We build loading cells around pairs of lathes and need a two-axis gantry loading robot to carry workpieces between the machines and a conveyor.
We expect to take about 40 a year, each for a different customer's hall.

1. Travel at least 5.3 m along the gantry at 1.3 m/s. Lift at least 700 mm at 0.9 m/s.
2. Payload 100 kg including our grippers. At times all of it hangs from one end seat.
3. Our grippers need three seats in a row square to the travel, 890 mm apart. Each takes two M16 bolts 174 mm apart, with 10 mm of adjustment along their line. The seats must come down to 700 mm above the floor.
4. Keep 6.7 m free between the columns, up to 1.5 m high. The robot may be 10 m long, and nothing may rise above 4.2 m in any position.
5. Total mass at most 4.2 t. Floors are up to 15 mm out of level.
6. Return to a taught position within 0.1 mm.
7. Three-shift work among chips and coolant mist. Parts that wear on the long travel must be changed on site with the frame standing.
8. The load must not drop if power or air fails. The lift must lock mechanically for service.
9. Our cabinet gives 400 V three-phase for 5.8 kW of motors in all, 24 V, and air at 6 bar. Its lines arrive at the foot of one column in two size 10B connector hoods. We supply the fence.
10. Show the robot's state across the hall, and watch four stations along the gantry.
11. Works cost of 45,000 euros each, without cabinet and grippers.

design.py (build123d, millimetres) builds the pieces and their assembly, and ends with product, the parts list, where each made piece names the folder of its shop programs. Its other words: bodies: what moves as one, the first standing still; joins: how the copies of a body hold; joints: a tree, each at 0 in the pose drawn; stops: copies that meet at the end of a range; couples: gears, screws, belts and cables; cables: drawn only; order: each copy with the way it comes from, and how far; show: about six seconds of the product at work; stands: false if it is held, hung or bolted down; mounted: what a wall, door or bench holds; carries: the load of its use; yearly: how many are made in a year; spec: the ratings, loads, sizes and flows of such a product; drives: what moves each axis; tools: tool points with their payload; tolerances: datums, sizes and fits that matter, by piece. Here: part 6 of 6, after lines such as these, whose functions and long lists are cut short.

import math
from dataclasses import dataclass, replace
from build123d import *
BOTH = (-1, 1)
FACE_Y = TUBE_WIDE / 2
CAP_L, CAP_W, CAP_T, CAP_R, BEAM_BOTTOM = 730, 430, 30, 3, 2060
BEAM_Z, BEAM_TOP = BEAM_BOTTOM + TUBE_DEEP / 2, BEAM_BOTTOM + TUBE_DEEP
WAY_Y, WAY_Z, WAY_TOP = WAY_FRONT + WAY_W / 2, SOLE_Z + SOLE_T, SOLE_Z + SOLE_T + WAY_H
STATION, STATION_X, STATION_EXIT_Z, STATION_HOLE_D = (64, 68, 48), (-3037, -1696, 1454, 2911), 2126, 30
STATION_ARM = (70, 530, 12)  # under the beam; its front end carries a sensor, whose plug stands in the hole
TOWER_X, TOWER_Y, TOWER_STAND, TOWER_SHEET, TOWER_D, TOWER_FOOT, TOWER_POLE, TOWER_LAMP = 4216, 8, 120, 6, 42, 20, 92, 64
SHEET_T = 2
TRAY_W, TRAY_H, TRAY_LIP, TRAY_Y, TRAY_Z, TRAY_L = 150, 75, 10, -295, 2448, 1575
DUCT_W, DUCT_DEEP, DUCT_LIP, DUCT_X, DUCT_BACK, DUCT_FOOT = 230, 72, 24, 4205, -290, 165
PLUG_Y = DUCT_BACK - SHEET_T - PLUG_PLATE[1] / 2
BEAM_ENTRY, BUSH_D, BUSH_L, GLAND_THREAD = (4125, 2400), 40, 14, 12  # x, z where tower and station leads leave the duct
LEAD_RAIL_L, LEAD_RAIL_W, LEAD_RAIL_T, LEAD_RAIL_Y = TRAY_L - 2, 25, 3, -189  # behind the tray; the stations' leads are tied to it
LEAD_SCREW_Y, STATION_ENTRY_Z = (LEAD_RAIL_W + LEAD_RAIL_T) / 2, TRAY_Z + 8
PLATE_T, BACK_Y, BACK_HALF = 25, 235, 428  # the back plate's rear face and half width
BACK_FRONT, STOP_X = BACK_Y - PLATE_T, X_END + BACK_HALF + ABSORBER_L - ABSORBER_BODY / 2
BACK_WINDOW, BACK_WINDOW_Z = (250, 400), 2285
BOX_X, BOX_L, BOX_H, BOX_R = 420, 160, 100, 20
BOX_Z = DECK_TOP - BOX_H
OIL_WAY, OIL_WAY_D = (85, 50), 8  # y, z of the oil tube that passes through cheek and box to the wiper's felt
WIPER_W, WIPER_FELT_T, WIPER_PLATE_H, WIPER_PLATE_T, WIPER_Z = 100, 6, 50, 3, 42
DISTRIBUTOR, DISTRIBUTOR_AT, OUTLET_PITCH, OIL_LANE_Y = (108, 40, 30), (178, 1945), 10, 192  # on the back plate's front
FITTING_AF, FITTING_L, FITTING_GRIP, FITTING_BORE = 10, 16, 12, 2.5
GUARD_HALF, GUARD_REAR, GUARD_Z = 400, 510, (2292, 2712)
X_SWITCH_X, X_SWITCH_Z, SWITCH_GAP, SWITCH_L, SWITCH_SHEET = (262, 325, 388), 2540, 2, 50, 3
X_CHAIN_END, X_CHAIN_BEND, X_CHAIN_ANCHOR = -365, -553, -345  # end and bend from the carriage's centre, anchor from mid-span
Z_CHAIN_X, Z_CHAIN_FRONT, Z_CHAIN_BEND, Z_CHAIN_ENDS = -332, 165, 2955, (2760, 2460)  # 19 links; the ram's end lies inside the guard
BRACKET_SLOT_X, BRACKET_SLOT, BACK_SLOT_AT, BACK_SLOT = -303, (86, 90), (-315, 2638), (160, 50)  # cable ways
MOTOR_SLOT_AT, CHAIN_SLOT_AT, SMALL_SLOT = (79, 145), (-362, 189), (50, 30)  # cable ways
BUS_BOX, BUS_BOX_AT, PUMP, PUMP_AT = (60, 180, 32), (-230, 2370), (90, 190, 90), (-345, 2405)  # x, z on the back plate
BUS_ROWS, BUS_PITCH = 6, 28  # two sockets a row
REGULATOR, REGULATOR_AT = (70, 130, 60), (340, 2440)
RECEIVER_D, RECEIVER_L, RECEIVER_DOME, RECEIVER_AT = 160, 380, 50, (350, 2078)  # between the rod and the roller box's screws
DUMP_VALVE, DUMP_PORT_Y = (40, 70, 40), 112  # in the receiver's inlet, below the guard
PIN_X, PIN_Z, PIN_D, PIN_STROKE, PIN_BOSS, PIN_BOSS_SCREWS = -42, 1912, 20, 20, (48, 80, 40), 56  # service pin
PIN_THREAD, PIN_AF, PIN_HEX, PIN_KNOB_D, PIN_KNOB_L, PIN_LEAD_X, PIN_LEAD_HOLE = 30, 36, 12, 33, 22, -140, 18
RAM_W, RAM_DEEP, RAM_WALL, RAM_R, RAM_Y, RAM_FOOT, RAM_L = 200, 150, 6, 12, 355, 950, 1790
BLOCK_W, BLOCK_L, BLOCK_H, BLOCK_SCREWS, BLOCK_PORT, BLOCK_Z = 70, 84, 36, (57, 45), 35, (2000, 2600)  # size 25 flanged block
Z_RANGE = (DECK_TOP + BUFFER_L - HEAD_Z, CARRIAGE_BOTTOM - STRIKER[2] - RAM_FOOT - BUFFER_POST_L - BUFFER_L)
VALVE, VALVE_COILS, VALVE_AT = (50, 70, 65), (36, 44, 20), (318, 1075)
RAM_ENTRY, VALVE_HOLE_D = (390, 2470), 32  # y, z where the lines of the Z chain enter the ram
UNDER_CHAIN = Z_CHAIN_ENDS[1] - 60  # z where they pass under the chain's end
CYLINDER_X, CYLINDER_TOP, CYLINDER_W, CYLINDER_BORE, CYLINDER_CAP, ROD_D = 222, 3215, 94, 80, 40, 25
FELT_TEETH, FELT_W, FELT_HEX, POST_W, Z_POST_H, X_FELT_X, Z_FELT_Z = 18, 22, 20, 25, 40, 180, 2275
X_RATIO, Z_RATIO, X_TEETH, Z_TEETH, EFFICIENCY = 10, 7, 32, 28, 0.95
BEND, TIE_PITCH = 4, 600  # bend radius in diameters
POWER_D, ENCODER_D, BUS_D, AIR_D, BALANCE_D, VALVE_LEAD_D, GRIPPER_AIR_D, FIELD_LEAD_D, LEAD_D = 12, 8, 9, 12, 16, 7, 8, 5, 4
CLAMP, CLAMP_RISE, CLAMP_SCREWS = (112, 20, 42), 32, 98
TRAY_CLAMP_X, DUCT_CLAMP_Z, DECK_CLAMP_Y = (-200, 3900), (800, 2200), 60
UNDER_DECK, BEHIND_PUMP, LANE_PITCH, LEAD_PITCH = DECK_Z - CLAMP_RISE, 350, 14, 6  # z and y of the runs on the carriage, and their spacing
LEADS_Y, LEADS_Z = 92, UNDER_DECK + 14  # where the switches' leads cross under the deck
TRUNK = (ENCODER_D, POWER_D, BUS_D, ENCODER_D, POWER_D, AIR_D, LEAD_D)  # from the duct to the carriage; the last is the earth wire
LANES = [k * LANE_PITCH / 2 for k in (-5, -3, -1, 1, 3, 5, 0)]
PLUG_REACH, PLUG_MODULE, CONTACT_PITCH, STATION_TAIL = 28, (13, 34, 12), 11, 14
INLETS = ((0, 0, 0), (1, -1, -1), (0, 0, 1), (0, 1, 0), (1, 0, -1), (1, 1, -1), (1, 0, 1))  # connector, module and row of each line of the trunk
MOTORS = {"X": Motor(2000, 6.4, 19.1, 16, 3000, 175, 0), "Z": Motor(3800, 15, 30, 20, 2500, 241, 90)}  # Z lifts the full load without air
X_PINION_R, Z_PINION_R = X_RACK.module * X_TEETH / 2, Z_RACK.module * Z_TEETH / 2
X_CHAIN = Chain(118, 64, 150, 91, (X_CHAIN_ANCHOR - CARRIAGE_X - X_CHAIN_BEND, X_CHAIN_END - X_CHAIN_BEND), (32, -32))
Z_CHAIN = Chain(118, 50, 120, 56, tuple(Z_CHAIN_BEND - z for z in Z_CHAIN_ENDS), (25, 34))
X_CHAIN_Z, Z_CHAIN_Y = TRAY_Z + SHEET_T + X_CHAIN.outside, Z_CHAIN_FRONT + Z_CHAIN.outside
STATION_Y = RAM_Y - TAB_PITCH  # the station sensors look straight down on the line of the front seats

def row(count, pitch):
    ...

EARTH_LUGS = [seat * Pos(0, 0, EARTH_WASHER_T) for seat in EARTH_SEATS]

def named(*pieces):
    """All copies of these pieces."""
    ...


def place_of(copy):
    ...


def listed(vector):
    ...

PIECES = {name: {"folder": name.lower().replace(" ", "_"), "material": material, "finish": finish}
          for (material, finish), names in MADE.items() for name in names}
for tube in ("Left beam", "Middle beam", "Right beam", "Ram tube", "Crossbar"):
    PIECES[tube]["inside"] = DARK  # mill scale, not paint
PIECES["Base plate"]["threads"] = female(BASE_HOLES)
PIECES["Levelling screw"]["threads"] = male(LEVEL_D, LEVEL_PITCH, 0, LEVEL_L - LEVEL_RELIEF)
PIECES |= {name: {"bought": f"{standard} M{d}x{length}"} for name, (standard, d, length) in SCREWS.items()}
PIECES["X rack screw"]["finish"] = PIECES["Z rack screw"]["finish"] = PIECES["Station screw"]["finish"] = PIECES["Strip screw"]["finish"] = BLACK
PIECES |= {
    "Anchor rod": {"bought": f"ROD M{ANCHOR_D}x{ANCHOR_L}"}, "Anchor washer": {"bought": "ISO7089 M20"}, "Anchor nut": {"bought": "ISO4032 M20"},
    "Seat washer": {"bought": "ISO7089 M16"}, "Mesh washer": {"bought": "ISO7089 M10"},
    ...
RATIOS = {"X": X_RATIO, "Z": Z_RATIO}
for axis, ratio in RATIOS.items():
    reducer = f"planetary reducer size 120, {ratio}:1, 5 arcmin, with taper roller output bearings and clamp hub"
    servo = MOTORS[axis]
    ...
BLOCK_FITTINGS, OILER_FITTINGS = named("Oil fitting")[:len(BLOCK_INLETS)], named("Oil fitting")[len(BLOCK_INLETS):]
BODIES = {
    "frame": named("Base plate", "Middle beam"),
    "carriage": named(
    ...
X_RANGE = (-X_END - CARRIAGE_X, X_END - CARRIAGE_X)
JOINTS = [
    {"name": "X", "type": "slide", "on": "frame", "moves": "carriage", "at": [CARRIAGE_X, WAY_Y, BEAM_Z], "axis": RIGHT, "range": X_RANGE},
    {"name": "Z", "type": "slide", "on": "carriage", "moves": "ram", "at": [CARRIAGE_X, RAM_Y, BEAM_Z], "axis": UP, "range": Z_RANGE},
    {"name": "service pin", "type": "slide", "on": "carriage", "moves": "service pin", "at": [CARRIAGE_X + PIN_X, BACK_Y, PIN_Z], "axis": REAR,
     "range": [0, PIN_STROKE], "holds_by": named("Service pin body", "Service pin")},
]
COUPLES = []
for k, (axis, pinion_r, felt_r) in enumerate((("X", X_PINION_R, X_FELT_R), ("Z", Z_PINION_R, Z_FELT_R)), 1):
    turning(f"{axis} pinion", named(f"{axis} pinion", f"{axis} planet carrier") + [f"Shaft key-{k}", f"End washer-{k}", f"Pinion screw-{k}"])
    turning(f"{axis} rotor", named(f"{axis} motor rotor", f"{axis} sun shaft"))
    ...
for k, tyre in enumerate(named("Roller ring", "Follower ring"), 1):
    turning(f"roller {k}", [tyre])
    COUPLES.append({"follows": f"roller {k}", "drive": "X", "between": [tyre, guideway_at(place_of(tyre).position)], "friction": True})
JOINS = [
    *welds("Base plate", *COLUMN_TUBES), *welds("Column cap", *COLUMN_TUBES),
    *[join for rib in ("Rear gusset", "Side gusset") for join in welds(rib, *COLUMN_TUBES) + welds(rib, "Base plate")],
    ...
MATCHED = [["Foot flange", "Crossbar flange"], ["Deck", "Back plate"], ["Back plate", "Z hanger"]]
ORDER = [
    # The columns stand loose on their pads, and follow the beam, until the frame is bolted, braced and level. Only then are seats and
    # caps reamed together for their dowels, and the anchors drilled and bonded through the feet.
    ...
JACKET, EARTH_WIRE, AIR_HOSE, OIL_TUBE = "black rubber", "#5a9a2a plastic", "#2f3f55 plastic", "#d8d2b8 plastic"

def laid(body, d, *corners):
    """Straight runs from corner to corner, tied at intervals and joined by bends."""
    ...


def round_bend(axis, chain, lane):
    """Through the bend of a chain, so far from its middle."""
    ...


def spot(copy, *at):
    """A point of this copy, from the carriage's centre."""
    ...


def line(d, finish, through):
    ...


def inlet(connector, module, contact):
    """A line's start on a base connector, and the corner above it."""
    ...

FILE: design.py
def trunk(k, finish, turn_y, *corners):
    """The k-th line from a base connector: up the duct, along tray and X chain, under the deck to turn_y, and on by these corners."""
    d, lane, run_z, start = TRUNK[k], LANES[k], X_CHAIN_Z - X_CHAIN.radius, inlet(*INLETS[k])
    x, y = DUCT_X + lane - LANE_PITCH / 2, DUCT_BACK - SHEET_T - CLAMP_RISE
    lane_y, drop_x, top_z = TRAY_Y - lane, BRACKET_SLOT_X + lane, X_CHAIN_Z + X_CHAIN.radius
    return line(d, finish, laid("frame", d, *start, (x, start[0][1], DUCT_CLAMP_Z[0] - 120), (x, y, DUCT_CLAMP_Z[0] - 40), (x, y, run_z),
                                (x - 200, lane_y, run_z), (X_CHAIN_ANCHOR, lane_y, run_z))
                + round_bend("X", X_CHAIN, lane)
                + laid("carriage", d, (X_CHAIN_END - 60, lane_y, top_z), (drop_x, lane_y, top_z), (drop_x, lane_y, UNDER_DECK),
                       (drop_x, turn_y, UNDER_DECK), *corners))


def to_x_motor(k, y, x_socket):
    return trunk(k, JACKET, y, (x_socket[0], y, UNDER_DECK), (x_socket[0], y, x_socket[2]), x_socket)


def to_z_motor(k, z, z_socket):
    return trunk(k, JACKET, BEHIND_PUMP, (BRACKET_SLOT_X + LANES[k], BEHIND_PUMP, z), (*z_socket[:2], z), z_socket)


def bus_port(k):
    return spot(f"Sensor plug-{k + 1}", 0, 0, PLUG_REACH)


def into_port(k, from_z):
    """Down into a socket of the fieldbus box, behind the leads of the sockets above it."""
    x, y, z = bus_port(k)
    behind = y + 18 + LEAD_PITCH * (k % BUS_ROWS)
    return (x, behind, from_z), (x, behind, z), (x, y, z)


def x_switch_lead(k):
    x, y, z = spot(f"Proximity switch-{k + 1}", 0, 0, SWITCH_L)
    over, across, down = LEADS_Z, LEADS_Y + LEAD_PITCH * k, into_port(BUS_ROWS + 1 + k, LEADS_Z)
    slot_x = down[0][0] - 2 - LEAD_PITCH * k
    return laid("carriage", LEAD_D, (x, y, z), (x, y, over), (x, across, over), (slot_x, across, over), (slot_x, *down[0][1:]), *down[1:])


def z_switch_lead(k):
    tail = spot(f"Proximity switch-{k + 4}", 0, 0, SWITCH_L)
    return laid("carriage", LEAD_D, tail, *into_port(2 - k, tail[2]))


def pressure_lead():
    """Up beside the regulator, through the air hoses' slot, and round the ram with the X switches' leads."""
    (x, y, z), across, down = PRESSURE_SWITCH, LEADS_Y + LEAD_PITCH * len(X_SWITCH_X), into_port(3, LEADS_Z)
    beside, above = x - (BEND + 1) * LEAD_D, REGULATOR_AT[1] + REGULATOR[1] / 2
    out_x, back_x = REGULATOR_AT[0] - SMALL_SLOT[0] / 2 + LEAD_PITCH, BACK_SLOT_AT[0] + BACK_SLOT[0] / 2 - LEAD_PITCH
    return laid("carriage", LEAD_D, (x, y, z), (beside, y, z), (beside, y, above), (out_x, y, LEADS_Z), (out_x, across, LEADS_Z),
                (back_x, across, LEADS_Z), (back_x, *down[0][1:]), *down[1:])

def to_valves(d, finish, side, *corners):
    """From these corners up through the deck, over the Z chain and down inside the ram."""
    shift, z = side * LANE_PITCH / 2, RAM_ENTRY[1]
    x, front, rear = CHAIN_SLOT_AT[0] + shift, Z_CHAIN_Y - Z_CHAIN.radius, Z_CHAIN_Y + Z_CHAIN.radius
    entry_y, valve_y, inside = RAM_ENTRY[0] - shift, VALVE_AT[0] - shift, -RAM_W / 5
    return line(d, finish, laid("carriage", d, *corners, (x, front, corners[-1][2]), (x, front, Z_CHAIN_ENDS[0]))
                + round_bend("Z", Z_CHAIN, x - Z_CHAIN_X)
                + laid("ram", d, (x, rear, Z_CHAIN_ENDS[1]), (x, rear, UNDER_CHAIN + shift), (x + 110, entry_y, UNDER_CHAIN + shift),
                       (x + 200, entry_y, z), (inside, entry_y, z), (inside, valve_y, VALVE_AT[1]), (-RAM_W / 2, valve_y, VALVE_AT[1])))


def field_lead(k, y, *corners):
    """The k-th lead from the signal connector, up the duct, out of its back as far as y, and on by these corners."""
    shift = row(5, LEAD_PITCH)[k]
    start, (x, z) = inlet(0, -1, shift / CONTACT_PITCH), BEAM_ENTRY
    return line(FIELD_LEAD_D, JACKET, laid("frame", FIELD_LEAD_D, *start, (x, PLUG_Y + shift, DUCT_CLAMP_Z[0] - 120),
                                           (x, PLUG_Y + shift, z - shift), (x, y, z - shift), *corners))


def station_lead(k):
    """Along the lead rail, in at the upper bush, plumb down inside the beam, out at the lower bush and over the arm to the sensor."""
    x, y, z = STATION_X[k], LEAD_RAIL_Y + LEAD_SCREW_Y + row(4, FIELD_LEAD_D + 0.3)[k], TRAY_Z + LEAD_RAIL_T + LEAD_PITCH / 2
    inside, tail = 67 - FACE_Y, BEAM_BOTTOM - STATION_ARM[2] + STATION_TAIL + PLUG_REACH
    return field_lead(k, y, (BEAM_ENTRY[0], y, z), (x, y, z), (x, inside, z), (x, inside, STATION_EXIT_Z),
                      (x, STATION_Y, STATION_EXIT_Z), (x, STATION_Y, tail))


def pin_lead():
    """From the service pin's sensor, through the back plate and up beside the Z drive."""
    sensor, port, behind = spot("Service pin body-1", PIN_AF / math.sqrt(3), 0, -PLATE_T - PIN_HEX / 2), bus_port(5), BACK_Y + 8
    x, z = port[0] + 35, port[2] + 12
    return laid("carriage", LEAD_D, sensor, (PIN_LEAD_X, *sensor[1:]), (PIN_LEAD_X, behind + 10, PIN_Z), (PIN_LEAD_X, behind, BLOCK_Z[0]),
                (PIN_LEAD_X, behind, z), (x, behind, z), (x, BEHIND_PUMP, z), (port[0], BEHIND_PUMP, port[2]), port)


def oil_line(*corners):
    return line(LEAD_D, OIL_TUBE, laid("carriage", LEAD_D, *corners))


def to_distributor():
    """From beneath the pump, over the Z hanger, through the back plate's window and down between beam and back plate."""
    outlet, feed = spot("Oil pump-1", 0, -PUMP[1] / 2, 18), spot("Oil distributor-1", -DISTRIBUTOR[0] / 2, 0, DISTRIBUTOR[2] - 5)
    x, z = 12 - BACK_WINDOW[0] / 2, Z_FELT_Z - Z_POST_H / 2 - 7
    return oil_line(outlet, (*outlet[:2], z), (x, outlet[1], z), (x, feed[1], z), (x, *feed[1:]), feed)


def metered(k, rise, *corners):
    """From the distributor's k-th outlet up to this height, and on by these corners."""
    x = DISTRIBUTOR_AT[0] + row(8, OUTLET_PITCH)[k]
    return oil_line((x, OIL_LANE_Y, DISTRIBUTOR_AT[1] + DISTRIBUTOR[1] / 2), (x, OIL_LANE_Y, rise), *corners)


def to_oiler(k):
    x, y, z = spot(OILER_FITTINGS[k], 0, 0, FITTING_L - FITTING_GRIP)
    return metered(7 * k, z + 40, (x, OIL_LANE_Y, z), (x, y, z))


def to_block(k):
    x, y, z = spot(BLOCK_FITTINGS[k], 0, 0, FITTING_L - FITTING_GRIP)
    before = BACK_FRONT - FITTING_L - (BEND + 2) * LEAD_D
    return metered(1 + k, z - (20 if x < 0 else 0), (x, before, z), (x, y, z))


def to_wiper(k):
    """Over the upper guideway, and out through cheek and roller box into the felt."""
    x, y, z, over = BOTH[k] * (BOX_X - 58), OIL_WAY[0], BOX_Z + OIL_WAY[1], WAY_TOP + 18
    return metered(5 + k, over, (x, OIL_LANE_Y, over), (x, y, over), (x, y, z), (BOTH[k] * (BOX_X + BOX_L + WIPER_FELT_T / 2), y, z))


def to_x_felt():
    outlet, feed = spot("Oil pump-1", 38, -45, 4 + PUMP[2]), spot("X felt axle-1", 10, 0, -FELT_HEX / 2)
    x, behind, beside, z = outlet[0], outlet[1] + 18, feed[0] + 25, UNDER_DECK - 22
    return oil_line(outlet, (x, behind, outlet[2]), (x, behind, z), (x, FACE_Y, z), (beside, FACE_Y, z), (beside, feed[1], z), (beside, *feed[1:]), feed)


def to_z_felt():
    outlet, feed = spot("Oil pump-1", -30, -PUMP[1] / 2, 66), spot("Z felt axle-1", 0, 0, 14)
    return oil_line(outlet, (*outlet[:2], feed[2]), (feed[0] - 60, *feed[1:]), feed)


X_POWER, Z_POWER, X_FEEDBACK, Z_FEEDBACK = (spot(plug, 0, 0, PLUG_REACH) for plug in named("Power plug", "Encoder plug"))
LUG_TAIL = (22, 0, 3.5)
EARTH_TAIL, *BOND_TAILS = (tuple((lug * Pos(LUG_TAIL)).position) for lug in EARTH_LUGS[:3])
DECK_TAIL = spot("Earth lug-4", *LUG_TAIL)
AIR_IN, AIR_TAP, AIR_OUT = (spot("Air regulator-1", x, s * REGULATOR[1] / 2, 46) for x, s in ((8, 1), (-12, 1), (-10, -1)))
PRESSURE_SWITCH, PUMP_SOCKET = spot("Air regulator-1", REGULATOR[0] / 2, -10, 8), spot("Oil pump-1", -PUMP[0] / 2, -77, 88)
DUMP_IN, RECEIVER_OUT = spot("Dump valve-1", 0, DUMP_VALVE[1] / 2, DUMP_VALVE[2] / 2), spot("Air receiver-1", 0, -20, RECEIVER_D + 2)
ROD_PORT = spot("Cylinder gland-1", 0, CYLINDER_W / 2, CYLINDER_CAP / 2)
BEHIND_CYLINDER = ROD_PORT[1] + BEND * BALANCE_D + 1
VALVE_PORT, BUS_PORT, PUMP_PORT = (bus_port(k) for k in (4, BUS_ROWS, BUS_ROWS + 4))
CABLES = [
    to_z_motor(0, GUARD_Z[0] - 10, Z_FEEDBACK),
    to_z_motor(1, GUARD_Z[0] - 30, Z_POWER),
    trunk(2, JACKET, BEHIND_PUMP, (BUS_PORT[0], BEHIND_PUMP, BUS_PORT[2]), BUS_PORT),
    to_x_motor(3, MOTOR_SLOT_AT[1] + 10, X_FEEDBACK),
    to_x_motor(4, MOTOR_SLOT_AT[1] - 10, X_POWER),
    trunk(5, AIR_HOSE, WAY_Y + 10, (AIR_IN[0], WAY_Y + 10, UNDER_DECK), (*AIR_IN[:2], UNDER_DECK), AIR_IN),
    trunk(6, EARTH_WIRE, DECK_CLAMP_Y + 30, (DECK_TAIL[0], DECK_TAIL[1] - 15, DECK_TAIL[2]), DECK_TAIL),
    line(LEAD_D, EARTH_WIRE, laid("frame", LEAD_D, *inlet(1, -1, 1), (*EARTH_TAIL[:2], EARTH_TAIL[2] - 15), EARTH_TAIL)),
    line(LEAD_D, EARTH_WIRE, laid("frame", LEAD_D, BOND_TAILS[0], *[(x, y, z - 40) for x, y, z in BOND_TAILS], BOND_TAILS[1])),
    to_valves(VALVE_LEAD_D, JACKET, -1, VALVE_PORT, (VALVE_PORT[0], BEHIND_PUMP + 16, VALVE_PORT[2]),
              (CHAIN_SLOT_AT[0] - LANE_PITCH / 2, BEHIND_PUMP + 16, UNDER_DECK)),
    to_valves(GRIPPER_AIR_D, AIR_HOSE, 1, AIR_TAP, (*AIR_TAP[:2], UNDER_DECK - 14), (AIR_TAP[0], Z_CHAIN_Y - Z_CHAIN.radius, UNDER_DECK - 14)),
    line(AIR_D, AIR_HOSE, laid("carriage", AIR_D, AIR_OUT, *[(x, y, AIR_OUT[2] - 55) for x, y, _ in (AIR_OUT, DUMP_IN)], DUMP_IN)),
    line(BALANCE_D, AIR_HOSE, laid("carriage", BALANCE_D, RECEIVER_OUT, *[(x, BEHIND_CYLINDER, z) for x, _, z in (RECEIVER_OUT, ROD_PORT)], ROD_PORT)),
    *[line(LEAD_D, JACKET, lead(k)) for lead in (x_switch_lead, z_switch_lead) for k in range(3)],
    line(LEAD_D, JACKET, laid("carriage", LEAD_D, PUMP_SOCKET, (PUMP_PORT[0], *PUMP_SOCKET[1:]), PUMP_PORT)),
    line(LEAD_D, JACKET, pressure_lead()),
    line(LEAD_D, JACKET, pin_lead()),
    field_lead(4, TOWER_Y, (TOWER_X, TOWER_Y, BEAM_TOP - 80), (TOWER_X, TOWER_Y, BEAM_TOP + TOWER_STAND + TOWER_FOOT)),
    *[station_lead(k) for k in range(len(STATION_X))],
    to_x_felt(), to_z_felt(), to_distributor(), *[to_block(k) for k in range(4)], *[feed(k) for feed in (to_oiler, to_wiper) for k in range(2)],
]

product = {
    "name": "Two-axis gantry loading robot",
    "yearly": 40,
    "pieces": PIECES,
    "bodies": BODIES,
    "joins": JOINS,
    "joints": JOINTS,
    "couples": COUPLES,
    "tolerances": {"together": MATCHED},
    "stops": [{"joint": "X", "at": X_RANGE[0], "between": ["Back plate-1", "Absorber plunger-1"]},
              {"joint": "X", "at": X_RANGE[1], "between": ["Back plate-1", "Absorber plunger-2"]},
              {"joint": "Z", "at": Z_RANGE[0], "between": ["Z buffer-1", "Deck-1"]},
              {"joint": "Z", "at": Z_RANGE[1], "between": ["Foot buffer-1", "Striker pad-1"]},
              *[{"joint": "service pin", "at": at, "between": named("Service pin", "Service pin body")} for at in (0, PIN_STROKE)]],
    "drives": [{"joint": axis, "by": named(f"{axis} motor stator", f"{axis} motor rotor"), "brake": True,
                "rated": round(MOTORS[axis].rated * RATIOS[axis] * EFFICIENCY * 1000 / radius),
                "peak": round(MOTORS[axis].peak * RATIOS[axis] * EFFICIENCY * 1000 / radius),
                "speed": round(MOTORS[axis].rpm / 60 / RATIOS[axis] * 2 * math.pi * radius)} for axis, radius in (("X", X_PINION_R), ("Z", Z_PINION_R))],
    "tools": [{"on": "Gripper tab-2", "at": listed(place_of("Gripper tab-2").position), "payload_kg": 100}],
    # Rails, all from the cabinet, at the two base connectors (signals on the left; motors, earth and air on the right):
    #   400 V three-phase from the X servo drive (5 A rated, 15 A peak) and the Z servo drive (9 A, 18 A), each behind a 20 A breaker;
    #   24 V brake rail, 2 x 0.9 A, and 24 V control rail, each fused 4 A; air, 6 bar.
    # Earth: a core in each motor cable, and 6 mm2 wires to studs on duct, column and deck, each lug on a toothed washer on bare metal.
    #   Trays, lids and duct covers are bonded through their screws, whose seats are masked from the coat.
    # X motor: X drive, X power cable (4 x 2.5 mm2); its brake: the drive's brake output, by that cable's screened pair (2 x 1 mm2).
    # Z motor and brake: Z drive, Z power cable, likewise. Encoders: each drive's feedback input (5 V, 0.2 A), X and Z encoder cables.
    # Fieldbus box: control rail and PLC, bus cable. Its inputs 1 to 6 take the slow-down and limit switches, 7 the pressure switch, 8 the
    #   oil level and 9 the service pin, which must be drawn back before Z is enabled; output 1 runs the oil pump (0.5 A).
    # Valve block: the box's IO-Link port, by the valve cable in the Z chain; its three sockets take the grippers' part and grip sensors.
    # Ends of travel: a slow-down switch, 250 before an X stop and 85 before a Z stop, brakes the axis to 150 mm/s (in 190 and 45 mm), from
    #   which the limit switch stops it in 4 mm. The slow-down edges are also the references.
    # Signal tower (three PLC outputs) and four station sensors (PLC inputs): control rail, by their own leads from the duct.
    # Stop buttons and gate switches belong to the cabinet: their safety relay takes both drives' torque off and drops the brake rail.
    #   The robot works inside a fence, which is what keeps hands from its open racks, rollers and ram.
    # Air: the regulator feeds and relieves receiver and rod side at 4.6 bar, so the rod pulls 2.1 kN over the whole stroke, against a ram
    #   of 1.7 kN empty and 2.7 kN laden. The dump valve shuts off and vents both. The gripper valves take line pressure; their outlets are plugged.
    # Oil: the pump feeds both felt pinions and the distributor, which meters it to four guide blocks, two upper wipers and two oilers.
    "cables": CABLES,
    "order": ORDER,
    "show": [{"move": {"Z": 500}, "seconds": 1.4}, {"move": {"X": 4400}, "seconds": 4.4}, {"move": {"Z": 0}, "seconds": 1.4}],
    "carries": [{"on": named("Gripper tab"), "newtons": 1000}],
    "stands": False,
    "mounted": named("Anchor rod", "Levelling pad"),  # the rods are bonded into the floor; the pads are only clamped onto it
    "spec": {"grams": 3_700_000, "volts": 400, "watts": sum(motor.watts for motor in MOTORS.values())},
}
